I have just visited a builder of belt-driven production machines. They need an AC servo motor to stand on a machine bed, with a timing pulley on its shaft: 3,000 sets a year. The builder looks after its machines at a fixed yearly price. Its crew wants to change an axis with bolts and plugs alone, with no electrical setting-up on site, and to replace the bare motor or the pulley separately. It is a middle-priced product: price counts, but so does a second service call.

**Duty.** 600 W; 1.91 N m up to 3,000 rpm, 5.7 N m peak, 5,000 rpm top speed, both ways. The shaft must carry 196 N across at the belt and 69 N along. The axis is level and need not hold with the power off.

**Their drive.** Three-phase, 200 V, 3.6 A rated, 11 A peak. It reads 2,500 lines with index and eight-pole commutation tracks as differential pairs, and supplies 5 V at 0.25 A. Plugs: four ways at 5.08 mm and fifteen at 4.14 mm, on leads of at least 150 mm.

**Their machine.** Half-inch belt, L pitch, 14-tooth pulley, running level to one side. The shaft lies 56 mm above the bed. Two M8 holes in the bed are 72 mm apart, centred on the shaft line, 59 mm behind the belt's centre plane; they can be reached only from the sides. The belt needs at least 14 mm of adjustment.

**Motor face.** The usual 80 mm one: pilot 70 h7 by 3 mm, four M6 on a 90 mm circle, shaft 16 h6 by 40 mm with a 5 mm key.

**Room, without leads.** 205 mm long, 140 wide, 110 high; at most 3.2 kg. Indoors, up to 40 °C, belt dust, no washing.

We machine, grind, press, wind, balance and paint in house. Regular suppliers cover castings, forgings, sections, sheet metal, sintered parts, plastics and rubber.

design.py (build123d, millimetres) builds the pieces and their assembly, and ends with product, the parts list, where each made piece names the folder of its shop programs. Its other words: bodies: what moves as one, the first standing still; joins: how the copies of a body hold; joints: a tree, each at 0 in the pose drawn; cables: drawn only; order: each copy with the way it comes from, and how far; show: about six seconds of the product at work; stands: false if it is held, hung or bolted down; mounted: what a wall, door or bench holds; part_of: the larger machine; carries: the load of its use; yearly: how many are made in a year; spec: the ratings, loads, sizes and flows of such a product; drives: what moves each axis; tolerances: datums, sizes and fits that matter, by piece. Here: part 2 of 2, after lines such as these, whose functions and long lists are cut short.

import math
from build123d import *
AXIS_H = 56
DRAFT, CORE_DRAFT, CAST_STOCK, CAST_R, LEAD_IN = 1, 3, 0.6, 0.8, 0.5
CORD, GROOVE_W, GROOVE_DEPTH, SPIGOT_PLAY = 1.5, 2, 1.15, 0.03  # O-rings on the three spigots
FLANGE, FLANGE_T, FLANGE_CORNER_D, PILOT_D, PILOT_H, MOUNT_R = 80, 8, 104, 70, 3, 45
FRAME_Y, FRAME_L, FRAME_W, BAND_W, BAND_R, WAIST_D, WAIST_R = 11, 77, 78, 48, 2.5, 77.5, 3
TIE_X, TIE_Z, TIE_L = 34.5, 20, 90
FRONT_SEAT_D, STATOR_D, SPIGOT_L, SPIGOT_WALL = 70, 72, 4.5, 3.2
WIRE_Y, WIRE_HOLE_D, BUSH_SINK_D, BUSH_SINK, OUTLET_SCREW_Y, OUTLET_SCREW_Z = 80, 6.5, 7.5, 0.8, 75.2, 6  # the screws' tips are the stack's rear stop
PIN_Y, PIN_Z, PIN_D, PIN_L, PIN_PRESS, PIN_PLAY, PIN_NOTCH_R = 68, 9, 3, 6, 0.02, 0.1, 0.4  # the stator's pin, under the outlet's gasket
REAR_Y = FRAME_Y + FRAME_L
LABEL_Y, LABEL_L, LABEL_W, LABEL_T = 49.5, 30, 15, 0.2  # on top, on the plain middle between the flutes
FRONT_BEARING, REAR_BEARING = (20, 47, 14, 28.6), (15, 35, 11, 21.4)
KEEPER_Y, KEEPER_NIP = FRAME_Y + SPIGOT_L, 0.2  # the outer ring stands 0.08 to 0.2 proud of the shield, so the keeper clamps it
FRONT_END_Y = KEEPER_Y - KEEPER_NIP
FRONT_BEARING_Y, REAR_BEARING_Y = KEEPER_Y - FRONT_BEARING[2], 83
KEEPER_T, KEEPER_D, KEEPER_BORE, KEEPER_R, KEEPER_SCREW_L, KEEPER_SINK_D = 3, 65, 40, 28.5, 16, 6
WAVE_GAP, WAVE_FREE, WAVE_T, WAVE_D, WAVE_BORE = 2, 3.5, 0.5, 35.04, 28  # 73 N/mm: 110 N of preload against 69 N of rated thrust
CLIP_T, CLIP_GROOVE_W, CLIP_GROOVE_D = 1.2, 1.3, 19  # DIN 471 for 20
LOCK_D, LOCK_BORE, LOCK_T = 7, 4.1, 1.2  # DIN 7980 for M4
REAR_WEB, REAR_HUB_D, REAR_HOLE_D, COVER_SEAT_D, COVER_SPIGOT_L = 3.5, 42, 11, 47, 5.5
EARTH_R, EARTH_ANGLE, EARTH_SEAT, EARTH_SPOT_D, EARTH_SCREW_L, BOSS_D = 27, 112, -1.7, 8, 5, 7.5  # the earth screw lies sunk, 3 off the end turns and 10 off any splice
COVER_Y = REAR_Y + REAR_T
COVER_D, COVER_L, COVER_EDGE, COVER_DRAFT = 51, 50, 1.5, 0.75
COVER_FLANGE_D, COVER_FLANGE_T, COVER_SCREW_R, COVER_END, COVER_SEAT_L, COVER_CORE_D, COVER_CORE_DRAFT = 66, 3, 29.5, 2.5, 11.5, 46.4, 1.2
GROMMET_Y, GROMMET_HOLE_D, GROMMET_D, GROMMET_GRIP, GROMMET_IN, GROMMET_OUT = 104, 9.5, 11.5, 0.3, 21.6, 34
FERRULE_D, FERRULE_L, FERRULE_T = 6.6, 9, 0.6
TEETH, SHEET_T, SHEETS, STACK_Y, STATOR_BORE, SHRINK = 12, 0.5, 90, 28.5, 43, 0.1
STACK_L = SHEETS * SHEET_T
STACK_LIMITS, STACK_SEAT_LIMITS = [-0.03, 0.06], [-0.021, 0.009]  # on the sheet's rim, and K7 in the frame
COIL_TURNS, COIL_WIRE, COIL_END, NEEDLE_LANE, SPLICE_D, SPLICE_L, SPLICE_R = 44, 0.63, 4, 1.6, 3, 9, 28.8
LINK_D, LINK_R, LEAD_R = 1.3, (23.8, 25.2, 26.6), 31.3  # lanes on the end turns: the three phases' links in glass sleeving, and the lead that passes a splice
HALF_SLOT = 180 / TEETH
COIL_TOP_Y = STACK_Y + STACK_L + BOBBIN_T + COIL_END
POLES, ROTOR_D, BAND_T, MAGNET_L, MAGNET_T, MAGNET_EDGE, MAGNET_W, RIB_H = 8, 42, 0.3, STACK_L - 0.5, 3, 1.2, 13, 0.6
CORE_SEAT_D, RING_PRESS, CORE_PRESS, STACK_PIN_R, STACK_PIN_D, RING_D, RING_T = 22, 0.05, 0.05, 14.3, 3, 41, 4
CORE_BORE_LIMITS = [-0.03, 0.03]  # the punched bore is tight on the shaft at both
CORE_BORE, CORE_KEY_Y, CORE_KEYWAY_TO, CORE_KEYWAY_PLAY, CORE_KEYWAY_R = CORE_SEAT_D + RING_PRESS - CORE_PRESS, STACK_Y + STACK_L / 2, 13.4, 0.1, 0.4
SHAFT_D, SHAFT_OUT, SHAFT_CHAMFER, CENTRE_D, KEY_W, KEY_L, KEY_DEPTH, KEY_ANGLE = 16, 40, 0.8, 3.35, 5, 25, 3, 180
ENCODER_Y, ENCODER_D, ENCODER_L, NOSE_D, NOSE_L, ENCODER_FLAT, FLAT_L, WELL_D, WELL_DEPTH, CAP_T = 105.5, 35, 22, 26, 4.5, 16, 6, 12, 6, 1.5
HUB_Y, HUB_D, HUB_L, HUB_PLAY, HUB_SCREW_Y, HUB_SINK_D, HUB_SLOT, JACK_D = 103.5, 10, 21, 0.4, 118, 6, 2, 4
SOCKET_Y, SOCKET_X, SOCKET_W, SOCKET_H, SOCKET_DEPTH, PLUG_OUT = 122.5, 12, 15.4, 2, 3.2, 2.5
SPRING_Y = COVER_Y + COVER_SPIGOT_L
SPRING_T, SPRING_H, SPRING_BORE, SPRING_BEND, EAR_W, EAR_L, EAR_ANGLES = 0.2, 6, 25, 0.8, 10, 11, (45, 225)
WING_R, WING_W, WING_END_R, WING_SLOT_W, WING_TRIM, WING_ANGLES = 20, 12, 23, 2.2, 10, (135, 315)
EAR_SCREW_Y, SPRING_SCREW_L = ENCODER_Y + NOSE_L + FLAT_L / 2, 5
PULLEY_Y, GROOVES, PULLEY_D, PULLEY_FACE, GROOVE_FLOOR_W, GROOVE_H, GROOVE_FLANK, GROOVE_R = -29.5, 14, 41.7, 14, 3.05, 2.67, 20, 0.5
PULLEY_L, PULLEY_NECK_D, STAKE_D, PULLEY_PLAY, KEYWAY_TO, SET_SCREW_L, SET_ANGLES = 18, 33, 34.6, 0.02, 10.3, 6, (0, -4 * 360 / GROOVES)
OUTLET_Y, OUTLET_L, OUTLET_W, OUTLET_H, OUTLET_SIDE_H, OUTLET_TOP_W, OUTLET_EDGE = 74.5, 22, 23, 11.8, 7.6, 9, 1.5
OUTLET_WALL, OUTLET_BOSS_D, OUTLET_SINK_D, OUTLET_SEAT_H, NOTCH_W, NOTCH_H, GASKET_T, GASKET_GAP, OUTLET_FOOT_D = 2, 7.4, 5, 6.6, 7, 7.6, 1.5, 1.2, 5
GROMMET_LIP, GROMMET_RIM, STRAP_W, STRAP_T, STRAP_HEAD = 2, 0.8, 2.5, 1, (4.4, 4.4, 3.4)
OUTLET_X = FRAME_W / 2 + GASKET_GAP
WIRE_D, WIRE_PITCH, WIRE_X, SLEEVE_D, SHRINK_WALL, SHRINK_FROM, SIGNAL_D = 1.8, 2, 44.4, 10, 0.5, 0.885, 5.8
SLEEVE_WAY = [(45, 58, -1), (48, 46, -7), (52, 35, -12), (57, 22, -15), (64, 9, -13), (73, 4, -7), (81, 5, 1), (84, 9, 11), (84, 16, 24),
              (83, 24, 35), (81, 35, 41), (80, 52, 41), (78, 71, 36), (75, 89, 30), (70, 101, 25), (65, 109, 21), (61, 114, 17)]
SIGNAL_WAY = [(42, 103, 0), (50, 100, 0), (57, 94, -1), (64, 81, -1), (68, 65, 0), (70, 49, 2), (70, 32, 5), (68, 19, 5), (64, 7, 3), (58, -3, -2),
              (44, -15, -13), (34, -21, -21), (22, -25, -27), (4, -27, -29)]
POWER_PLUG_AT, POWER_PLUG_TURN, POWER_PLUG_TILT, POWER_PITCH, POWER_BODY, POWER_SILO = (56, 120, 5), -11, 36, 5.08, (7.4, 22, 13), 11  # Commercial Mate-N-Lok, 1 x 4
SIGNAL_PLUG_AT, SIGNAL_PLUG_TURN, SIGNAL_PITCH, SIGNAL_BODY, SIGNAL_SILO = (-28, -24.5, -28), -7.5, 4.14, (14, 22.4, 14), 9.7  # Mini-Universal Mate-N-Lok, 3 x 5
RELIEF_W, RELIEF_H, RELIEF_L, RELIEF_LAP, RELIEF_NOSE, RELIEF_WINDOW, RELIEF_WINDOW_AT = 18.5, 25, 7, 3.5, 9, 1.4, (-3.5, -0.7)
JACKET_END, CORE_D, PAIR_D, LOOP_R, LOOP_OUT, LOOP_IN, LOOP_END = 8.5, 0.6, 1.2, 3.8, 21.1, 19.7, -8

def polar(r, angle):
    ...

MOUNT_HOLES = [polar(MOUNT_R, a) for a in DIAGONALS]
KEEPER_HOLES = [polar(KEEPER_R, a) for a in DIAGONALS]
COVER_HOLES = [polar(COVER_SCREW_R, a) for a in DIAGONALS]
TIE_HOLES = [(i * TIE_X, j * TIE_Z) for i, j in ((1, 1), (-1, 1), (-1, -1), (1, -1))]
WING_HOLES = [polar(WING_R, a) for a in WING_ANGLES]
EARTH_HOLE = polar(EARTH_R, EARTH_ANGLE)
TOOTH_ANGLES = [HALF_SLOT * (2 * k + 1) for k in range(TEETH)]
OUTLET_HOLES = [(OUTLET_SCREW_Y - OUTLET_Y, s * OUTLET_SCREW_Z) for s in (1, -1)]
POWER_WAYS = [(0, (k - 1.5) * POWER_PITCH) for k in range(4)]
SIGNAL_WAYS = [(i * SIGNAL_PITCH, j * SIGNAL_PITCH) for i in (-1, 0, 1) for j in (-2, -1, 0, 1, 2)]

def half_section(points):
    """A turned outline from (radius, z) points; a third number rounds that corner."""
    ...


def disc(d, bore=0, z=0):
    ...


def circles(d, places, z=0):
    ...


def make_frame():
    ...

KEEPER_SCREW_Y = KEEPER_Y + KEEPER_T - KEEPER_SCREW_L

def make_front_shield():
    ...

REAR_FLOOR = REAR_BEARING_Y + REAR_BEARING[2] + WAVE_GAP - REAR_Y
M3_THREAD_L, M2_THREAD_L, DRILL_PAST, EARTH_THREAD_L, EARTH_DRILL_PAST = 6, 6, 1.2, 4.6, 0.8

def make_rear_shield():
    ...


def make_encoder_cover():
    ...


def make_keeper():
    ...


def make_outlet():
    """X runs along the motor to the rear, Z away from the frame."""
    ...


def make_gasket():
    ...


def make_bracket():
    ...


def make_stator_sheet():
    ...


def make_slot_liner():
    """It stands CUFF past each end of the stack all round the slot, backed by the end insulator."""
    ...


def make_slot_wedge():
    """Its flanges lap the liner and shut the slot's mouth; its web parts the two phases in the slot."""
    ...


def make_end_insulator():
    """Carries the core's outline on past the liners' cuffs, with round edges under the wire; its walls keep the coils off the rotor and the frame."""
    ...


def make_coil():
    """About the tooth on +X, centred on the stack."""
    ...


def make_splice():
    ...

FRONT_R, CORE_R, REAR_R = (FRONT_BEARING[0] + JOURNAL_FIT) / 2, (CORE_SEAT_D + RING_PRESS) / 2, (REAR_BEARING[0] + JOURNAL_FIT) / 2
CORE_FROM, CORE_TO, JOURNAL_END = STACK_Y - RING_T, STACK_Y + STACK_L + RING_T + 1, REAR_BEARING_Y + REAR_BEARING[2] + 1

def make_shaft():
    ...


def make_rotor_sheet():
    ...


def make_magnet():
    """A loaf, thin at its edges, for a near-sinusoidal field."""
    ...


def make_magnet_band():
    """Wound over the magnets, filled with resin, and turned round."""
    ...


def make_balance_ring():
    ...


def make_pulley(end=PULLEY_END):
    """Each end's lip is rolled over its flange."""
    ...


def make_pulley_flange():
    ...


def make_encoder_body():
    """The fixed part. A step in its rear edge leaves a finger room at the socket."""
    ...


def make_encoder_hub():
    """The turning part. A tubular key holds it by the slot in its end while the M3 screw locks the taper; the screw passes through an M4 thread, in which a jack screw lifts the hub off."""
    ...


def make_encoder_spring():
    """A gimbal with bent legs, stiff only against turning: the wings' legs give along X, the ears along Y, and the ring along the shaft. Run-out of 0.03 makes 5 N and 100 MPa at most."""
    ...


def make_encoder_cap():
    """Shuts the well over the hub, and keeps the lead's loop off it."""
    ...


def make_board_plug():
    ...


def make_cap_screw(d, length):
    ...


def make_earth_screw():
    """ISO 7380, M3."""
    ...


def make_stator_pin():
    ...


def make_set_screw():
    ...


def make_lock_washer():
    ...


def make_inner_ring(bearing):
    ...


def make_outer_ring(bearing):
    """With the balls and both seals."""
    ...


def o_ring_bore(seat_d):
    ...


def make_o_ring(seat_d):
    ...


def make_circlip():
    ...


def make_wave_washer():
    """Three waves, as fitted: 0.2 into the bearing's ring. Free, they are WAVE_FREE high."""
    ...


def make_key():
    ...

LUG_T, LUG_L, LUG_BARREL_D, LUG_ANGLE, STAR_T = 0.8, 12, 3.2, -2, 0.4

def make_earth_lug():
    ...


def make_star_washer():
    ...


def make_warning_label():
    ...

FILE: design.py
def make_grommet():
    """Along Z from the cover's axis; its bore seals on the ferrule and on the cable."""
    inner, outer, neck, rim = GROMMET_IN + 0.8, COVER_D / 2 - 0.1, (GROMMET_HOLE_D + GROMMET_GRIP) / 2, GROMMET_D / 2
    bore, socket, step = (SIGNAL_D - GROMMET_GRIP) / 2, (FERRULE_D - GROMMET_GRIP) / 2, GROMMET_IN + FERRULE_L
    with BuildPart() as grommet:
        revolve(half_section([(socket, GROMMET_IN), (neck, GROMMET_IN), (rim, inner), (rim, inner + 0.4), (neck, inner + 0.4), (neck, outer), (rim, outer), (rim, outer + 1.5),
                              (neck, outer + 2.5), (bore + 1, GROMMET_OUT), (bore, GROMMET_OUT), (bore, step), (socket, step)]), Axis.Z)
    return grommet.part


def make_ferrule():
    """Crimped on the encoder lead's jacket. Its flange is wider than the cover's hole, so a pull on the lead ends in the cover's wall."""
    bore = SIGNAL_D / 2
    with BuildPart() as ferrule:
        revolve(half_section([(bore, -FERRULE_T, FERRULE_T), (GROMMET_D / 2, -FERRULE_T), (GROMMET_D / 2, 0), (FERRULE_D / 2, 0), (FERRULE_D / 2, FERRULE_L), (bore, FERRULE_L)]), Axis.Z)
    return ferrule.part


WIRE_PLACES = [(i * WIRE_PITCH / 2, j * WIRE_PITCH / 2) for i, j in ((-1, 1), (1, 1), (-1, -1), (1, -1))]


def make_lead_grommet():
    """In the outlet's coordinates: it slides into the notch with a lip each side of the wall, and seals on the four wires."""
    wall = -OUTLET_L / 2
    with BuildPart() as grommet:
        with BuildSketch(Plane.YZ.offset(wall)):
            Trapezoid(NOTCH_W + 0.3 + 2 * GROMMET_GRIP, NOTCH_H + GROMMET_GRIP, 90 - 2 * DRAFT, align=(Align.CENTER, Align.MIN))
        extrude(amount=OUTLET_WALL + 0.2)
        for x, lip in ((wall, -GROMMET_RIM), (wall + OUTLET_WALL + 0.2, GROMMET_LIP)):
            with BuildSketch(Plane.YZ.offset(x)):
                Rectangle(NOTCH_W + 3, NOTCH_H + 0.8, align=(Align.CENTER, Align.MIN))
            extrude(amount=lip)
        with BuildSketch(Plane.YZ):
            with Locations(*[(across, WIRE_X - OUTLET_X + out) for out, across in WIRE_PLACES]):
                Circle((WIRE_D - GROMMET_GRIP) / 2)
        extrude(amount=-OUTLET_L, mode=Mode.SUBTRACT)
    return grommet.part


def make_lead_tie():
    """In the outlet's coordinates. Drawn to 45 N round the four wires it grips with 110 N; its head is too tall for the notch, so a pull ends in the outlet's wall."""
    front, middle, bundle = OUTLET_WALL + 0.2 + GROMMET_LIP - OUTLET_L / 2, WIRE_X - OUTLET_X, WIRE_PITCH + WIRE_D
    with BuildPart() as tie:
        with BuildSketch(Plane.YZ.offset(front)):
            with Locations((0, middle)):
                RectangleRounded(bundle + 2 * STRAP_T, bundle + 2 * STRAP_T, WIRE_D / 2 + STRAP_T)
                RectangleRounded(bundle, bundle, WIRE_D / 2, mode=Mode.SUBTRACT)
        extrude(amount=STRAP_W)
        with Locations((front, 0, middle + bundle / 2)):
            Box(*STRAP_HEAD, align=(Align.MIN, Align.CENTER, Align.MIN))
    return tie.part


def make_wire_bush():
    """Its head lies sunk in the frame, under the gasket."""
    bore, length = WIRE_HOLE_D - 1.2, (FRAME_W - STATOR_D) / 2 + 0.5
    with BuildPart() as bush:
        extrude(disc(WIRE_HOLE_D - 0.2, bore), length)
        extrude(disc(BUSH_SINK_D - 0.2, bore, length), -BUSH_SINK)
    return bush.part


POWER_CONTACT, SIGNAL_CONTACT, CONTACT_DEPTH = (3, 16), (2.2, 15), 6


def make_contact(d, length):
    with BuildPart() as contact:
        extrude(disc(d), -length)
        extrude(disc(0.7 * d, z=-length), length / 3, mode=Mode.SUBTRACT)
    return contact.part


def make_power_plug():
    """The wires come in at z = 0, each in a tower of its own; two cut corners key the nose, and an ear at each end is the grip."""
    wide, long, deep = POWER_BODY
    with BuildPart() as plug:
        with BuildSketch():
            Rectangle(wide - 3, 3 * POWER_PITCH)
            with Locations(*POWER_WAYS):
                RectangleRounded(wide, POWER_PITCH - 0.5, 1.2)
        extrude(amount=-deep)
        with BuildSketch(Plane.XY.offset(-deep / 2)):
            Rectangle(wide - 3, long)
            with GridLocations(0, long - 1, 1, 2):
                RectangleRounded(wide + 1, 2.4, 1)
        extrude(amount=-deep / 2)
        with BuildSketch(Plane.XY.offset(-deep)) as nose:
            Rectangle(wide - 1.4, long - 1)
            chamfer(nose.vertices().group_by(Axis.X)[0], 1.2)
        extrude(amount=-POWER_SILO)
        extrude(circles(POWER_CONTACT[0], POWER_WAYS), -deep - POWER_SILO, mode=Mode.SUBTRACT)
        extrude(circles(POWER_CONTACT[0] + 0.6, POWER_WAYS), -CONTACT_DEPTH, mode=Mode.SUBTRACT)
    return plug.part


def make_signal_plug():
    wide, long, deep = SIGNAL_BODY
    with BuildPart() as plug:
        with BuildSketch():
            RectangleRounded(wide, long, 0.6)
        extrude(amount=-deep)
        with BuildSketch(Plane.XY.offset(-deep)):
            with Locations(*SIGNAL_WAYS):
                RectangleRounded(SIGNAL_PITCH - 0.4, SIGNAL_PITCH - 0.4, 0.6)
        extrude(amount=-SIGNAL_SILO)
        with BuildSketch(Plane.XZ):  # the latch
            Polygon((wide / 2, -13.5), (wide / 2 + 1.6, -13.5), (wide / 2 + 1.6, -16.5), (wide / 2 + 0.6, -16.5), (wide / 2 + 1.6, -19), (wide / 2 + 3.2, -18), (wide / 2 + 3.2, -9),
                    (wide / 2 + 1.6, -9), (wide / 2 + 1.6, -12), (wide / 2, -12), align=None)
        extrude(amount=2.5, both=True)
        extrude(circles(SIGNAL_CONTACT[0], SIGNAL_WAYS), -deep - SIGNAL_SILO, mode=Mode.SUBTRACT)
    return plug.part


def make_strain_relief():
    wide, long, _ = SIGNAL_BODY
    shoulder = RELIEF_L - RELIEF_LAP
    with BuildPart() as relief:
        with BuildSketch(Plane.XY.offset(-RELIEF_LAP)):
            RectangleRounded(RELIEF_W, RELIEF_H, 1)
        extrude(amount=RELIEF_L)
        for z, size in ((shoulder, (RELIEF_W, RELIEF_H, 1)), (shoulder + RELIEF_NOSE, (10, 10, 4))):
            with BuildSketch(Plane.XY.offset(z)):
                RectangleRounded(*size)
        loft()
        with BuildSketch():
            RectangleRounded(wide - 0.06, long - 0.06, 0.6)
        extrude(amount=-RELIEF_LAP, mode=Mode.SUBTRACT)
        with BuildSketch():
            RectangleRounded(wide - 1.6, long - 1.6, 0.6)
        extrude(amount=shoulder, mode=Mode.SUBTRACT)
        for z, size in ((shoulder, (wide - 1.6, long - 1.6, 0.6)), (JACKET_END, (SIGNAL_D + 1, SIGNAL_D + 2, 2))):
            with BuildSketch(Plane.XY.offset(z)):
                RectangleRounded(*size)
        loft(mode=Mode.SUBTRACT)
        Hole(SIGNAL_D / 2)
        with BuildSketch(Plane.XZ):  # windows for the plug's catches
            with Locations(RELIEF_WINDOW_AT):
                Rectangle(RELIEF_WINDOW, RELIEF_WINDOW)
        extrude(amount=RELIEF_H, both=True, mode=Mode.SUBTRACT)
    return relief.part


def lifted(point):
    return Vector(point) + Vector(0, 0, AXIS_H)


SLEEVE = Edge.make_spline([Vector(p) - Vector(SLEEVE_WAY[0]) for p in SLEEVE_WAY], tangents=[(0.1, -1, -0.25), (-0.55, 0.6, -0.6)])
SLEEVE_PLACE = Pos(lifted(SLEEVE_WAY[0]))
POWER_PLUG_PLACE = Pos(lifted(POWER_PLUG_AT)) * Rot(0, 0, POWER_PLUG_TURN) * Rot(POWER_PLUG_TILT, 0, 0)
SIGNAL_PLUG_PLACE = Pos(lifted(SIGNAL_PLUG_AT)) * Rot(0, 0, SIGNAL_PLUG_TURN) * Plane.YZ.location


def boot_skin(inset):
    """In the sleeve's coordinates: from its end, flattening out to the plug's row of wires."""
    plug = Plane(SLEEVE_PLACE.inverse() * POWER_PLUG_PLACE)
    row = plug.y_dir - (SLEEVE % 1) * plug.y_dir.dot(SLEEVE % 1)
    with BuildPart() as skin:
        with BuildSketch(Plane(SLEEVE @ 1, x_dir=row, z_dir=SLEEVE % 1)):
            Ellipse(SLEEVE_D / 2 + 0.1 - inset, SLEEVE_D / 2 - inset)
        with BuildSketch(Plane(plug.origin, x_dir=plug.y_dir, z_dir=-plug.z_dir)):
            Ellipse(2 * POWER_PITCH - 0.4 - inset, 2.4 - inset)
        loft()
    return skin.part


def make_boot():
    outside, inside = boot_skin(0), boot_skin(SHRINK_WALL)
    with BuildPart() as boot:
        add(outside)
        add(inside, mode=Mode.SUBTRACT)
    return boot.part


# ---- Places

MOTOR = Location((0, 0, AXIS_H), (-90, 0, 0))
FLIP = Rot(180, 0, 0)


def at(y, place=(0, 0), angle=0):
    """On the motor at station y; place and angle are in the motor's own X and Y."""
    return MOTOR * Pos(*place, y) * Rot(0, 0, angle)


def radial(y, r, angle=0):
    """Z points away from the shaft, X to the rear."""
    return at(y, angle=angle) * Plane((r, 0, 0), x_dir=(0, 0, 1), z_dir=(1, 0, 0)).location


OUTLET_PLACE = radial(OUTLET_Y, OUTLET_X)
LUG_PLACE = at(REAR_Y + EARTH_SEAT, EARTH_HOLE, LUG_ANGLE) * FLIP
SPLICE_Y = COIL_TOP_Y + SPLICE_D / 2
SPLICE_TEETH = (9, 2, 8, 5)  # the joints of U, V and W, then the star point; all lie between the rear shield's bosses

if __name__ == "__main__":
    stator_sheet, rotor_sheet, liner, coil, insulator, magnet = make_stator_sheet(), make_rotor_sheet(), make_slot_liner(), make_coil(), make_end_insulator(), make_magnet()
    splice, balance_ring, pulley_flange, set_screw, lock_washer = make_splice(), make_balance_ring(), make_pulley_flange(), make_set_screw(), make_lock_washer()
    key, wedge = make_key(), make_slot_wedge()
    power_contact, signal_contact = make_contact(*POWER_CONTACT), make_contact(*SIGNAL_CONTACT)
    tie_screw, flange_screw, keeper_screw, cover_screw = make_cap_screw(4, TIE_L), make_cap_screw(6, 18), make_cap_screw(3, KEEPER_SCREW_L), make_cap_screw(3, 8)
    outlet_screw, spring_screw = make_cap_screw(2.5, 12), make_cap_screw(2, SPRING_SCREW_L)
    assembly = Compound(children=[
        at(FRAME_Y) * make_frame(),  # Frame-1
        at(0) * make_front_shield(),  # Front shield-1
        at(REAR_Y) * make_rear_shield(),  # Rear shield-1
        at(COVER_Y) * make_encoder_cover(),  # Encoder cover-1
        Pos(0, 0, 0) * make_bracket(),  # Bracket-1
        *[at(FLANGE_T, p) * flange_screw for p in MOUNT_HOLES[::2]],  # Flange screw
        *[at(COVER_Y, p) * lock_washer for p in TIE_HOLES],  # Lock washer
        *[at(COVER_Y + LOCK_T, p) * tie_screw for p in TIE_HOLES],  # Tie screw
        *[at(COVER_Y + COVER_FLANGE_T, p) * cover_screw for p in COVER_HOLES],  # Cover screw
        at((FRAME_Y + FRONT_END_Y) / 2) * make_o_ring(FRONT_SEAT_D),  # Front O-ring-1
        at(REAR_Y - SPIGOT_L / 2) * make_o_ring(STATOR_D),  # Rear O-ring-1
        at(COVER_Y + COVER_SPIGOT_L / 2) * make_o_ring(COVER_SEAT_D),  # Cover O-ring-1
        *[at(STACK_Y + k * SHEET_T) * stator_sheet for k in range(SHEETS)],  # Stator sheet
        radial(PIN_Y, FRAME_W / 2 - PIN_L) * Pos(0, -PIN_Z, 0) * make_stator_pin(),  # Stator pin-1
        *[at(STACK_Y, angle=a - HALF_SLOT) * liner for a in TOOTH_ANGLES],  # Slot liner
        *[at(STACK_Y, angle=a - HALF_SLOT) * wedge for a in TOOTH_ANGLES],  # Slot wedge
        at(STACK_Y) * FLIP * insulator,  # End insulator-1
        at(STACK_Y + STACK_L) * insulator,  # End insulator-2
        *[at(STACK_Y + STACK_L / 2, angle=a) * coil for a in TOOTH_ANGLES],  # Coil
        *[at(SPLICE_Y, polar(SPLICE_R, TOOTH_ANGLES[k]), TOOTH_ANGLES[k]) * splice for k in SPLICE_TEETH],  # Splice
        LUG_PLACE * make_earth_lug(),  # Earth lug-1
        LUG_PLACE * Pos(0, 0, LUG_T) * make_star_washer(),  # Earth washer-1
        LUG_PLACE * Pos(0, 0, LUG_T + STAR_T) * make_earth_screw(),  # Earth screw-1
        at(0, angle=KEY_ANGLE) * make_shaft(),  # Shaft-1
        *[at(STACK_Y + k * SHEET_T, angle=KEY_ANGLE) * rotor_sheet for k in range(SHEETS)],  # Rotor sheet
        *[at(STACK_Y, angle=k * 360 / POLES) * magnet for k in range(POLES)],  # Magnet
        at(STACK_Y) * make_magnet_band(),  # Magnet band-1
        *[at(y) * balance_ring for y in (CORE_FROM, STACK_Y + STACK_L)],  # Balance ring
        at(FRONT_BEARING_Y) * make_inner_ring(FRONT_BEARING),  # Front bearing inner-1
        at(FRONT_BEARING_Y) * make_outer_ring(FRONT_BEARING),  # Front bearing outer-1
        at(FRONT_BEARING_Y - CLIP_T) * make_circlip(),  # Circlip-1
        at(KEEPER_Y) * make_keeper(),  # Bearing keeper-1
        *[at(KEEPER_SCREW_Y, p) * FLIP * keeper_screw for p in KEEPER_HOLES],  # Keeper screw
        at(REAR_BEARING_Y) * make_inner_ring(REAR_BEARING),  # Rear bearing inner-1
        at(REAR_BEARING_Y) * make_outer_ring(REAR_BEARING),  # Rear bearing outer-1
        at(REAR_Y + REAR_FLOOR) * FLIP * make_wave_washer(),  # Wave washer-1
        radial(KEY_L / 2 - SHAFT_OUT, SHAFT_D / 2 - KEY_DEPTH, KEY_ANGLE) * key,  # Key-1
        radial(CORE_KEY_Y, CORE_SEAT_D / 2 - KEY_DEPTH, KEY_ANGLE) * key,  # Key-2
        at(PULLEY_Y, angle=KEY_ANGLE) * make_pulley(),  # Pulley-1
        at(PULLEY_Y - PULLEY_FACE / 2) * FLIP * pulley_flange,  # Pulley flange-1
        at(PULLEY_Y + PULLEY_FACE / 2) * pulley_flange,  # Pulley flange-2
        radial(PULLEY_Y, SHAFT_D / 2 - KEY_DEPTH + KEY_W + SET_SCREW_L, KEY_ANGLE + SET_ANGLES[0]) * set_screw,  # Set screw-1
        radial(PULLEY_Y, SHAFT_D / 2 + SET_SCREW_L, KEY_ANGLE + SET_ANGLES[1]) * set_screw,  # Set screw-2
        at(ENCODER_Y) * make_encoder_body(),  # Encoder body-1
        at(HUB_Y) * make_encoder_hub(),  # Encoder hub-1
        at(SPRING_Y, angle=WING_ANGLES[0]) * make_encoder_spring(),  # Encoder spring-1
        *[radial(EAR_SCREW_Y, ENCODER_FLAT + SPRING_T, a) * spring_screw for a in EAR_ANGLES],  # Spring screw
        *[at(SPRING_Y + SPRING_T, p) * spring_screw for p in WING_HOLES],  # Spring screw
        at(HUB_SCREW_Y) * make_cap_screw(3, 12),  # Hub screw-1
        at(ENCODER_Y + ENCODER_L) * make_encoder_cap(),  # Encoder cap-1
        at(SOCKET_Y, (SOCKET_X, 0)) * make_board_plug(),  # Board plug-1
        radial(GROMMET_Y, 0) * make_grommet(),  # Cable grommet-1
        radial(GROMMET_Y, GROMMET_IN) * make_ferrule(),  # Cable ferrule-1
        radial(WIRE_Y, STATOR_D / 2 - 0.5) * make_wire_bush(),  # Wire bush-1
        radial(OUTLET_Y, FRAME_W / 2) * make_gasket(),  # Outlet gasket-1
        OUTLET_PLACE * make_outlet(),  # Power outlet-1
        OUTLET_PLACE * make_lead_grommet(),  # Lead grommet-1
        OUTLET_PLACE * make_lead_tie(),  # Lead tie-1
        *[OUTLET_PLACE * Pos(*p, OUTLET_SEAT_H) * outlet_screw for p in OUTLET_HOLES],  # Outlet screw
        radial(LABEL_Y, FRAME_W / 2, -90) * make_warning_label(),  # Warning label-1
        SLEEVE_PLACE * make_boot(),  # Plug boot-1
        POWER_PLUG_PLACE * make_power_plug(),  # Power plug-1
        *[POWER_PLUG_PLACE * Pos(*p, -CONTACT_DEPTH) * power_contact for p in POWER_WAYS],  # Power contact
        SIGNAL_PLUG_PLACE * make_signal_plug(),  # Encoder plug-1
        *[SIGNAL_PLUG_PLACE * Pos(*p, -CONTACT_DEPTH) * signal_contact for p in SIGNAL_WAYS],  # Signal contact
        SIGNAL_PLUG_PLACE * make_strain_relief(),  # Strain relief-1
    ])


# ---- Wiring

def heading(angle):
    """A direction square to the shaft, at an angle from the motor's own X."""
    x, y = polar(1, angle)
    return Vector(x, 0, -y)


REARWARD, FORWARD, RIGHT, LEFT = Vector(0, 1, 0), Vector(0, -1, 0), Vector(1, 0, 0), Vector(-1, 0, 0)
POWER_BACK, SIGNAL_BACK = Plane(POWER_PLUG_PLACE).z_dir, Plane(SIGNAL_PLUG_PLACE).z_dir


def spot(y, x, across=0):
    return at(y, (x, across)).position


def arc(y, r, start, end):
    """Points round the shaft, each with its direction."""
    steps, way = max(1, round(abs(end - start) / 20)), math.copysign(90, end - start)
    return [(spot(y, *polar(r, a)), heading(a + way)) for a in (start + (end - start) * k / steps for k in range(steps + 1))]


def cable(d, finish, points):
    return {"d": d, "finish": finish, "through": [["frame", [round(v, 2) for v in p], [round(v, 3) for v in way.normalized()]] for p, way in points]}


def in_sleeve(out=0, across=0, start=0, steps=24):
    side, points = RIGHT, []
    for t in (start + (1 - start) * k / steps for k in range(steps + 1)):
        way = SLEEVE % t
        side = (side - way * side.dot(way)).normalized()
        points.append((SLEEVE_PLACE.position + SLEEVE @ t + side * out + side.cross(way) * across, way))
    return points


def power_wire(finish, start, place, pin):
    """From inside the motor through frame, outlet and sleeve to its contact."""
    out, across = place
    sleeved, mouth = in_sleeve(out, across), (POWER_PLUG_PLACE * Pos(*POWER_WAYS[pin], 0)).position
    fan = mouth - sleeved[-1][0]
    return cable(WIRE_D, finish, [*start, (spot(WIRE_Y + out, WIRE_X - 7, across), RIGHT),
                                  (spot(WIRE_Y - 7, WIRE_X + out, across), FORWARD), (spot(OUTLET_Y - OUTLET_L / 2, WIRE_X + out, across), FORWARD),
                                  *sleeved, (mouth - fan / 2, fan), (mouth - POWER_BACK, -POWER_BACK), (mouth - POWER_BACK * CONTACT_DEPTH, -POWER_BACK)])


LUG_MOUTH = (LUG_PLACE * Pos(LUG_L, 0, LUG_T - LUG_BARREL_D / 2)).position


def splice_end(tooth, side):
    angle = TOOTH_ANGLES[tooth]
    return spot(SPLICE_Y, *polar(SPLICE_R, angle)) + heading(angle + 90) * side * SPLICE_L / 2, heading(angle + 90 * side)


def lead_lane(r, start, end):
    """A lead that lies laced on the end turns."""
    return arc(COIL_TOP_Y + WIRE_D / 2, r, start, end)


def valley(side):
    """Down between the two coils at the wire hole."""
    return spot(COIL_TOP_Y + 0.8, SPLICE_R + 0.5, side * 3.3), heading(-50 * side) + FORWARD * 0.25


def earth_way():
    """The short way from the lug, in the channel between the rear shield's hub and a boss, which keeps it off the shaft however it is drawn out."""
    return [(LUG_MOUTH, Plane(LUG_PLACE).x_dir), *arc(REAR_Y - 2.2, REAR_HUB_D / 2 + 2.4, 60, 40), (spot(SPLICE_Y + 2.2, SPLICE_R - 2.5, 4), heading(-40) + FORWARD * 0.2)]


def phase_links(r, joint, side, teeth, star_side):
    """Magnet wire in glass sleeving, from a phase joint over its four coils to the star point."""
    y, angles = COIL_TOP_Y + LINK_D / 2, [TOOTH_ANGLES[k] for k in teeth]
    jumpers = [arc(y, r, a, a + (b - a + 180) % 360 - 180) for a, b in zip(angles, angles[1:])]

    def tail(splice, way, tooth):
        """From a splice's end to a coil; to the coil under it, down in the valley beside it."""
        end, out = splice_end(splice, way)
        if tooth == splice:
            return [(end, out), (spot(COIL_TOP_Y - 1.8, *polar(SPLICE_R - 1, TOOTH_ANGLES[tooth] + way * (HALF_SLOT - 0.5))), FORWARD)]
        return [(end, out), (spot(y, *polar(SPLICE_R, TOOTH_ANGLES[tooth])), heading(TOOTH_ANGLES[tooth] + 90 * way))]

    return [cable(LINK_D, "#e6d9a8 plastic", link) for link in (tail(joint, side, teeth[0]), *jumpers, tail(SPLICE_TEETH[-1], star_side, teeth[-1]))]


def signal_pair(k):
    """One of the encoder lead's seven twisted pairs, from the end of its jacket to the encoder's plug, by a loop that lets the cover come off."""
    across, start, row = (k - 3) * 0.65, GROMMET_Y + (0.6 if k % 2 else -0.6), SOCKET_Y
    flat, spread, low, high = (k - 3) * PAIR_D, (k - 3) * 2, row + 2 * LOOP_R + 0.2, row + 4 * LOOP_R + 0.2
    return [(spot(y, x, side), way) for y, x, side, way in (
        (start, COVER_D / 2, across, LEFT), (start, LOOP_IN + LOOP_R - 0.4, across, LEFT), (start + LOOP_R, LOOP_IN - 0.4, 1.2 * across, REARWARD), (row - 3, LOOP_OUT, flat, REARWARD),
        (high - 2 * LOOP_R, LOOP_OUT, flat, REARWARD), (high, LOOP_OUT - 2 * LOOP_R, flat, LEFT), (high, LOOP_END, flat, LEFT), (low + LOOP_R, LOOP_END - LOOP_R, flat, FORWARD),
        (low, LOOP_END, flat, RIGHT), (low, LOOP_IN - LOOP_R, spread, RIGHT), (row + LOOP_R, LOOP_IN, spread, FORWARD), (row, LOOP_IN - LOOP_R, spread, LEFT),
        (row, SOCKET_X + PLUG_OUT, spread, LEFT))]


def signal_core(way):
    """From the jacket's end inside the strain relief to a contact."""
    return [((SIGNAL_PLUG_PLACE * Pos(way[0] * share, way[1] * share, z)).position, -SIGNAL_BACK) for share, z in ((0.24, JACKET_END), (1, 0), (1, -CONTACT_DEPTH))]


def signal_lead():
    inward = -SIGNAL_BACK
    start, end = spot(GROMMET_Y, GROMMET_OUT), SIGNAL_PLUG_PLACE.position - inward * (RELIEF_L - RELIEF_LAP + RELIEF_NOSE)
    way = [start, *map(lifted, SIGNAL_WAY), end]
    return [(spot(GROMMET_Y, GROMMET_IN + 1.5), RIGHT), (start, RIGHT), *[(p, (b - p).normalized() + (p - a).normalized()) for a, p, b in zip(way, way[1:], way[2:])],
            (end, inward), (SIGNAL_PLUG_PLACE.position - inward * JACKET_END, inward)]


def copies(piece, count):
    return [f"{piece}-{k + 1}" for k in range(count)]


def put(names, way=None, travel=20, **words):
    step = {"put": [names] if isinstance(names, str) else names, **words}
    return {**step, "from": list(way), "travel": travel} if way is not None else step


def chain(names, join):
    return [[a, b, join] for a, b in zip(names, names[1:])]


def made(folder, material, finish, **words):
    return {"folder": folder, "material": material, "finish": finish, **words}


def bought(name, finish, material, grams, **words):
    return {"bought": name, "finish": finish, "material": material, "grams": grams, **words}


def screw(name):
    return {"bought": name, "finish": "blackened steel"}


STATOR_STACK, ROTOR_STACK, COILS, LINERS, MAGNETS = copies("Stator sheet", SHEETS), copies("Rotor sheet", SHEETS), copies("Coil", TEETH), copies("Slot liner", TEETH), copies("Magnet", POLES)
WEDGES = copies("Slot wedge", TEETH)
LOCKED = [(["Hub screw-1"], "Shaft-1"), (copies("Set screw", 2), "Pulley-1"), (copies("Flange screw", 2), "Bracket-1"), (copies("Keeper screw", 4), "Bearing keeper-1"),
          (copies("Keeper screw", 4), "Front shield-1"), (copies("Outlet screw", 2), "Frame-1"), (copies("Cover screw", 4) + copies("Spring screw", 4)[2:], "Rear shield-1"),
          (copies("Spring screw", 2), "Encoder body-1")]
ENCODER = "incremental optical encoder 35 mm, 1:10 taper hub on preloaded bearings, 2500 lines with index and 8-pole U V W, RS-422, 5 V 0.25 A, 6000 rpm, rated to 120 C"
EAR_THREADS = [{"male": False, "d": 2, "pitch": 0.4, "from": [*polar(ENCODER_FLAT, a), EAR_SCREW_Y - ENCODER_Y], "to": [*polar(ENCODER_FLAT - M2_THREAD_L, a), EAR_SCREW_Y - ENCODER_Y]} for a in EAR_ANGLES]
MATT_BLACK, NYLON = "#26272b paint", "#e4dfc8 plastic"

product = {
    "name": "600 W AC servo motor with bracket and timing pulley",
    "yearly": 3000,
    "part_of": "belt-driven axis of a production machine",  # which has the belt, its guard and the servo drive
    "stands": False,

    "mounted": ["Bracket-1"],
    "pieces": {
        "Frame": made("frame", "aluminium 6063-T6", MATT_BLACK),
        "Front shield": made("front_shield", "aluminium A380", MATT_BLACK),
        "Rear shield": made("rear_shield", "aluminium A380", MATT_BLACK),
        "Encoder cover": made("encoder_cover", "aluminium A380", MATT_BLACK),
        "Bracket": made("bracket", "aluminium 6061-T6", "#1b1b1e paint"),
        "Stator sheet": made("stator_sheet", "electrical steel M400-50A", "steel"),
        "End insulator": made("end_insulator", "PA6-GF30 V0", "white plastic"),
        "Shaft": made("shaft", "steel C45", "steel"),
        "Rotor sheet": made("rotor_sheet", "electrical steel M400-50A", "steel"),
        "Balance ring": made("balance_ring", "brass C360", "brass"),
        "Bearing keeper": made("bearing_keeper", "steel DC01", "zinc steel"),
        "Pulley": made("pulley", "aluminium 6061-T6", "aluminium", set=True),
        "Pulley flange": made("pulley_flange", "aluminium 5052-H32", "aluminium"),
        "Power outlet": made("power_outlet", "PA6-GF30 V0", "#262626 plastic"),
        "Outlet gasket": made("outlet_gasket", "rubber NBR", "black rubber"),
        "Coil": bought(f"enamelled copper wire {COIL_WIRE} mm, class F: stator coil of {COIL_TURNS} turns, 3.6 A, wound on its tooth", "copper", "copper", 15),
        "Slot liner": bought("polyester laminate (DMD) slot liner 0.25 mm, class F", "white plastic", "PET", 0.5, flexible=True),
        "Slot wedge": bought("folded polyester laminate (DMD) slot wedge with phase separator 0.25 mm, class F", "white plastic", "PET", 0.3, flexible=True),
        "Stator pin": {"bought": f"ISO2338 {PIN_D}x{PIN_L}"},
        "Splice": bought("serrated crimp splice for magnet wire, shut in heat-shrink sleeving that laps both ends, 600 V 15 A", "white plastic", "copper", 0.4),
        "Magnet": bought(f"NdFeB N38SH loaf magnet {MAGNET_L} x {MAGNET_W} x {MAGNET_T}, nickel plated", "nickel", "NdFeB", 10.5),
        "Magnet band": bought("resin-filled glass banding tape 0.3 mm", "#c9b46a plastic", "glass fibre", 6),
        "Front bearing inner": {"bought": "BEARING 6204"}, "Front bearing outer": {"bought": "BEARING 6204"},
        "Rear bearing inner": {"bought": "BEARING 6202"}, "Rear bearing outer": {"bought": "BEARING 6202"},
        "Circlip": bought("circlip DIN 471 20 x 1.2", "blackened steel", "spring steel", 1.3, flexible=True),
        "Wave washer": bought(f"split wave spring washer 28 x 35 x {WAVE_T} that clings in the bore, free height {WAVE_FREE}, 110 N at {WAVE_GAP}", "blackened steel", "spring steel", 1.3, flexible=True),
        "Key": bought("parallel key DIN 6885 A 5 x 5 x 25", "steel", "steel C45", 4.7),
        "Front O-ring": {"bought": f"ORING {o_ring_bore(FRONT_SEAT_D):g}x{CORD}"},
        "Rear O-ring": {"bought": f"ORING {o_ring_bore(STATOR_D):g}x{CORD}"},
        "Cover O-ring": {"bought": f"ORING {o_ring_bore(COVER_SEAT_D):g}x{CORD}"},
        "Flange screw": screw("ISO4762 M6x18"), "Tie screw": screw(f"ISO4762 M4x{TIE_L}"), "Cover screw": screw("ISO4762 M3x8"), "Keeper screw": screw(f"ISO4762 M3x{KEEPER_SCREW_L}"),
        "Outlet screw": screw("ISO4762 M2.5x12"), "Set screw": screw(f"ISO4026 M5x{SET_SCREW_L}"),
        "Earth screw": {"bought": f"ISO7380 M3x{EARTH_SCREW_L}"}, "Hub screw": {"bought": "ISO4762 M3x12"}, "Spring screw": {"bought": f"ISO4762 M2x{SPRING_SCREW_L}"},
        "Lock washer": bought("lock washer DIN 7980 M4", "blackened steel", "spring steel", 0.2),
        "Earth washer": bought("toothed lock washer DIN 6797 A M3", "zinc steel", "spring steel", 0.05),
        "Earth lug": bought("ring terminal M3, 0.5-1.5 mm2, tinned copper", "tin", "copper", 0.6),
        "Encoder body": bought(ENCODER, "black plastic", "aluminium", 50, threads=EAR_THREADS),
        "Encoder hub": bought(ENCODER, "stainless steel", "stainless steel 303", 8),
        "Encoder spring": bought("slotted stator coupling for the 35 mm encoder, 40 mm circle, 0.2 mm strip", "stainless steel", "stainless spring steel 301", 1.2, flexible=True),
        "Encoder cap": bought("dust cap for the 35 mm encoder", "black plastic", "PBT", 0.3),
        "Board plug": bought("keyed and latched crimp plug for the encoder's socket, 15 ways at 1 mm, 50 V 1 A, rated to 125 C", "white plastic", "PBT", 0.2),
        "Cable ferrule": bought(f"flanged crimp ferrule, cable clamp for {SIGNAL_D} mm cable", "nickel", "brass", 0.9),
        "Lead tie": bought(f"heat-stabilised cable tie {STRAP_W} mm, 80 N, rated to 125 C", NYLON, "PA6", 0.1),
        "Cable grommet": bought(f"strain-relief grommet for {SIGNAL_D} mm cable, {GROMMET_HOLE_D} mm hole", "black rubber", "rubber NBR", 0.6),
        "Lead grommet": bought("four-way strain-relief grommet for 1.8 mm wires", "black rubber", "rubber NBR", 0.3),
        "Wire bush": bought("headed nylon cable bush for a 6.5 mm hole", "black plastic", "PA6", 0.1),
        "Warning label": bought(f"hot-surface warning label ISO 7010 W017, polyester, {LABEL_L} x {LABEL_W} mm, adhesive rated to 120 C", "yellow plastic", "PET", 0.1),
        "Plug boot": bought("adhesive-lined heat-shrink boot 19 mm", "#353335 plastic", "polyolefin", 0.5, flexible=True),
        "Power plug": bought("Commercial Mate-N-Lok keyed plug, 4 ways, 250 V 13 A", NYLON, "PA6", 3),
        "Power contact": bought("Commercial Mate-N-Lok crimp contact, 13 A", "tin", "brass", 0.4),
        "Encoder plug": bought("Mini-Universal Mate-N-Lok keyed plug, 15 ways, 600 V 5 A", NYLON, "PA6", 4),
        "Signal contact": bought("Mini-Universal Mate-N-Lok crimp contact, 5 A", "tin", "brass", 0.15),
        "Strain relief": bought("strain-relief cable clamp for the 15-way plug", "black plastic", "PA6", 3),
    },
    "bodies": {
        "frame": ["Frame-1"],
        "rotor": ["Shaft-1", *ROTOR_STACK, *MAGNETS, "Magnet band-1", *copies("Balance ring", 2), "Front bearing inner-1", "Rear bearing inner-1", "Circlip-1", *copies("Key", 2), "Pulley-1",
                  *copies("Pulley flange", 2), *copies("Set screw", 2), "Encoder hub-1", "Hub screw-1"],
    },
    "joins": [
        *chain(STATOR_STACK, "glue"), *chain(ROTOR_STACK, "glue"),  # bonding varnish on the strip, baked in a stacking fixture
        *[[sheet, "Frame-1", "press"] for sheet in STATOR_STACK],
        ["Stator pin-1", "Frame-1", "press"],
        ["Warning label-1", "Frame-1", "glue"],
        *[[coil, insulator, "tie"] for coil in COILS for insulator in copies("End insulator", 2)],
        *[[liner, piece, "glue"] for pieces in (COILS, WEDGES) for liner, piece in zip(LINERS, pieces)],  # the winding's varnish
        *[[splice, COILS[k], "glue"] for splice, k in zip(copies("Splice", 4), SPLICE_TEETH)],  # crimped on the wires, then laced and varnished to the end turns
        *[[piece, "Shaft-1", "press"] for piece in ROTOR_STACK + copies("Balance ring", 2)],
        *[[magnet, ROTOR_STACK[SHEETS // 2 - 1], "glue"] for magnet in MAGNETS],
        *[["Magnet band-1", magnet, "glue"] for magnet in MAGNETS],
        ["Front bearing inner-1", "Shaft-1", "press"], ["Rear bearing inner-1", "Shaft-1", "press"], ["Circlip-1", "Shaft-1", "snap"],
        ["Wave washer-1", "Rear shield-1", "press"],  # it springs outward against the bore
        *[["Pulley-1", flange, "stake"] for flange in copies("Pulley flange", 2)],
        ["Encoder cap-1", "Encoder body-1", "press"], ["Cable ferrule-1", "Cable grommet-1", "press"], ["Plug boot-1", "Power plug-1", "glue"],
        # Medium thread locker, which a key undoes; it also seals the keeper's and the outlet's screws
        *[[name, piece, "glue"] for names, piece in LOCKED for name in names],
        ["Board plug-1", "Encoder body-1", "press"], ["Strain relief-1", "Encoder plug-1", "press"],
        *[[contact, "Power plug-1", "press"] for contact in copies("Power contact", 4)], *[[contact, "Encoder plug-1", "press"] for contact in copies("Signal contact", 15)],
    ],
    "joints": [{"name": "shaft", "type": "hinge", "on": "frame", "moves": "rotor", "at": [0, 0, AXIS_H], "axis": [0, -1, 0]}],
    "drives": [{"joint": "shaft", "by": ["Coil-1", "Magnet-1"], "rated": 1.91, "peak": 5.7, "speed": 5000 * 6, "brake": False}],
    # Supply rails; both come from the servo drive in the machine's cabinet, which also holds the fuses and the stop circuit that cuts U, V and W:
    #   motor: 3 x 200 V, 3.6 A rated, 11 A peak, by power plug pins 1 to 3 (U brown, V white, W blue, 0.75 mm2, class F) to the three phase joints; pin 4 earths the rear shield
    #   encoder: 5 V, 0.25 A with its lines terminated, by the 15-way plug and the screened lead to the encoder's socket; A, B, Z, U, V, W come back as RS-422 pairs
    "cables": [
        power_wire("#8a4a34 plastic", [splice_end(9, 1), *lead_lane(SPLICE_R, 315, 335), valley(-1)], WIRE_PLACES[2], 0),
        power_wire("white plastic", [splice_end(2, -1), *lead_lane(SPLICE_R, 45, 25), valley(1)], WIRE_PLACES[0], 1),
        power_wire("#3a46c8 plastic", [splice_end(8, 1), *lead_lane(LEAD_R, 280, 335), (spot(SPLICE_Y + 0.2, LEAD_R - 0.4, -5.4), heading(65) + FORWARD * 0.1)], WIRE_PLACES[3], 2),
        power_wire("#7da62c plastic", earth_way(), WIRE_PLACES[1], 3),
        cable(SLEEVE_D, "#202023 plastic", in_sleeve()),
        cable(SLEEVE_D + 2 * SHRINK_WALL, "#353335 plastic", in_sleeve(start=SHRINK_FROM, steps=3)),
        *phase_links(LINK_R[0], 9, -1, (9, 0, 3, 6), 1), *phase_links(LINK_R[2], 2, 1, (2, 11, 8, 5), 1), *phase_links(LINK_R[1], 8, -1, (7, 10, 1, 4), -1),
        cable(SIGNAL_D, "#1e1f23 plastic", signal_lead()),
        *[cable(CORE_D, "grey plastic", signal_core(way)) for way in SIGNAL_WAYS],
        *[cable(PAIR_D, colour + " plastic", signal_pair(k)) for k, colour in enumerate(("red", "blue", "green", "yellow", "brown", "grey", "white"))],
    ],
    "order": [
        {"group": "stator", "steps": [
            put(STATOR_STACK[0]), *[put(sheet, REARWARD, 5) for sheet in STATOR_STACK[1:]], put(LINERS, REARWARD, 55),
            put("End insulator-1", FORWARD), put("End insulator-2", REARWARD), put(COILS, in_place="wound"), put(WEDGES, REARWARD, 60), put(copies("Splice", 4), REARWARD)]},
        {"group": "front shield", "steps": [put("Front shield-1"), put("Front O-ring-1", REARWARD)]},
        {"group": "core", "steps": [put(ROTOR_STACK[0]), *[put(sheet, REARWARD, 5) for sheet in ROTOR_STACK[1:]]]},
        {"group": "rotor", "steps": [
            put("Shaft-1"), put("Balance ring-1", REARWARD, 100), put("Key-2", LEFT, 10), put("@core", REARWARD, 100),
            *[put(magnet, heading(k * 360 / POLES), 10) for k, magnet in enumerate(MAGNETS)], put("Balance ring-2", REARWARD, 50), put("Magnet band-1", in_place="wound"),
            put("Bearing keeper-1", FORWARD, 65), put(["Front bearing inner-1", "Front bearing outer-1"], FORWARD, 60), put("Circlip-1", FORWARD, 45),
            put(["Rear bearing inner-1", "Rear bearing outer-1"], REARWARD, 35), put("@front shield", FORWARD, 60), put(copies("Keeper screw", 4), FORWARD)]},
        {"group": "rear shield", "steps": [
            put("Rear shield-1"), put("Rear O-ring-1", FORWARD), put("Cover O-ring-1", REARWARD), put("Wave washer-1", FORWARD), put("Earth lug-1", FORWARD), put("Earth washer-1", FORWARD),
            put("Earth screw-1", FORWARD)]},
        {"group": "outlet", "steps": [put("Power outlet-1"), put("Lead grommet-1", LEFT), put("Lead tie-1", in_place="tied")]},
        {"group": "encoder", "steps": [
            put(["Encoder body-1", "Encoder hub-1"]), put("Encoder spring-1", FORWARD), *[put(name, heading(a), 10) for name, a in zip(copies("Spring screw", 2), EAR_ANGLES)]]},
        {"group": "cover", "steps": [put("Encoder cover-1"), put("Cable grommet-1", RIGHT), put("Cable ferrule-1", LEFT, 12)]},
        {"group": "power plug", "steps": [put("Power plug-1"), put(copies("Power contact", 4), POWER_BACK, 30), put("Plug boot-1", POWER_BACK)]},
        {"group": "encoder plug", "steps": [put("Encoder plug-1"), put(copies("Signal contact", 15), SIGNAL_BACK, 25), put("Strain relief-1", SIGNAL_BACK)]},
        {"group": "pulley", "steps": [put("Pulley-1"), put("Pulley flange-1", FORWARD), put("Pulley flange-2", REARWARD)]},
        put("Frame-1"), put("Stator pin-1", RIGHT, 10), put("@stator", REARWARD, 75), put("@rotor", FORWARD, 110), put("@rear shield", REARWARD, 35), put(copies("Lock washer", 4), REARWARD), put(copies("Tie screw", 4), REARWARD, 95),
        put("Wire bush-1", RIGHT), put("Outlet gasket-1", RIGHT), put("@outlet", RIGHT), put(copies("Outlet screw", 2), RIGHT),
        put("@power plug", -POWER_BACK),
        # Phasing: direct current from U to V and W locks the rotor; the key turns the hub to the U track's edge and holds it while the hub screw is tightened;
        # the body is then trimmed in the wings' slots (40 electrical degrees each way) and clamped
        put("@encoder", REARWARD, 25), put("Board plug-1", RIGHT, 10), put("Hub screw-1", REARWARD, 25), put(["Spring screw-3", "Spring screw-4"], REARWARD, 35), put("Encoder cap-1", REARWARD),
        put("@cover", REARWARD, 45), put(copies("Cover screw", 4), REARWARD, 60),
        put("Warning label-1", heading(-90), 20),
        put("Bracket-1", FORWARD, 85), put(copies("Flange screw", 2), REARWARD, 25),
        put("Key-1", LEFT, 10), put("@pulley", FORWARD, 25), *[put(name, heading(KEY_ANGLE + a), 15) for name, a in zip(copies("Set screw", 2), SET_ANGLES)], put("@encoder plug", -SIGNAL_BACK),
    ],
    "tolerances": {
        "Frame": {"features": [{"at": [-STATOR_D / 2, 0, STACK_Y + STACK_L / 2 - FRAME_Y], "size": STACK_SEAT_LIMITS}]},
        "Stator sheet": {"features": [{"at": [-(STATOR_D + SHRINK) / 2, 0, SHEET_T / 2], "size": STACK_LIMITS}]},
        "Shaft": {"features": [{"at": [-CORE_R, 0, CORE_KEY_Y], "size": "js6"}]},
        "Rotor sheet": {"features": [{"at": [-CORE_BORE / 2, 0, SHEET_T / 2], "size": CORE_BORE_LIMITS}]},
        "Balance ring": {"features": [{"at": [-CORE_SEAT_D / 2, 0, RING_T / 2], "size": "H7"}]},
        "Front shield": {"features": [{"at": [-(PILOT_D - SPIGOT_PLAY) / 2, 0, -PILOT_H / 2], "size": [0, SPIGOT_PLAY]}]},  # 70 h7
    },
    "show": [{"move": {"shaft": 90}, "seconds": 0.8}, {"move": {"shaft": 0}, "seconds": 0.8}, {"move": {"shaft": 1080}, "seconds": 3, "steady": True}, {"move": {"shaft": 720}, "seconds": 1.4}],
    "carries": [{"on": ["Pulley-1"], "newtons": 196, "way": [1, 0, 0]}],
    "spec": {
        "grams": 2850,
        "volts": 200, "watts": 600,
        "mates": [["Front shield-1", "PCD 90"]],
        "loads": [{"joint": "shaft", "newton_metres": 5.7}, {"on": "Shaft-1", "newtons": 69, "way": [0, 1, 0], "at": [0, -SHAFT_OUT, AXIS_H]}],
    },
}
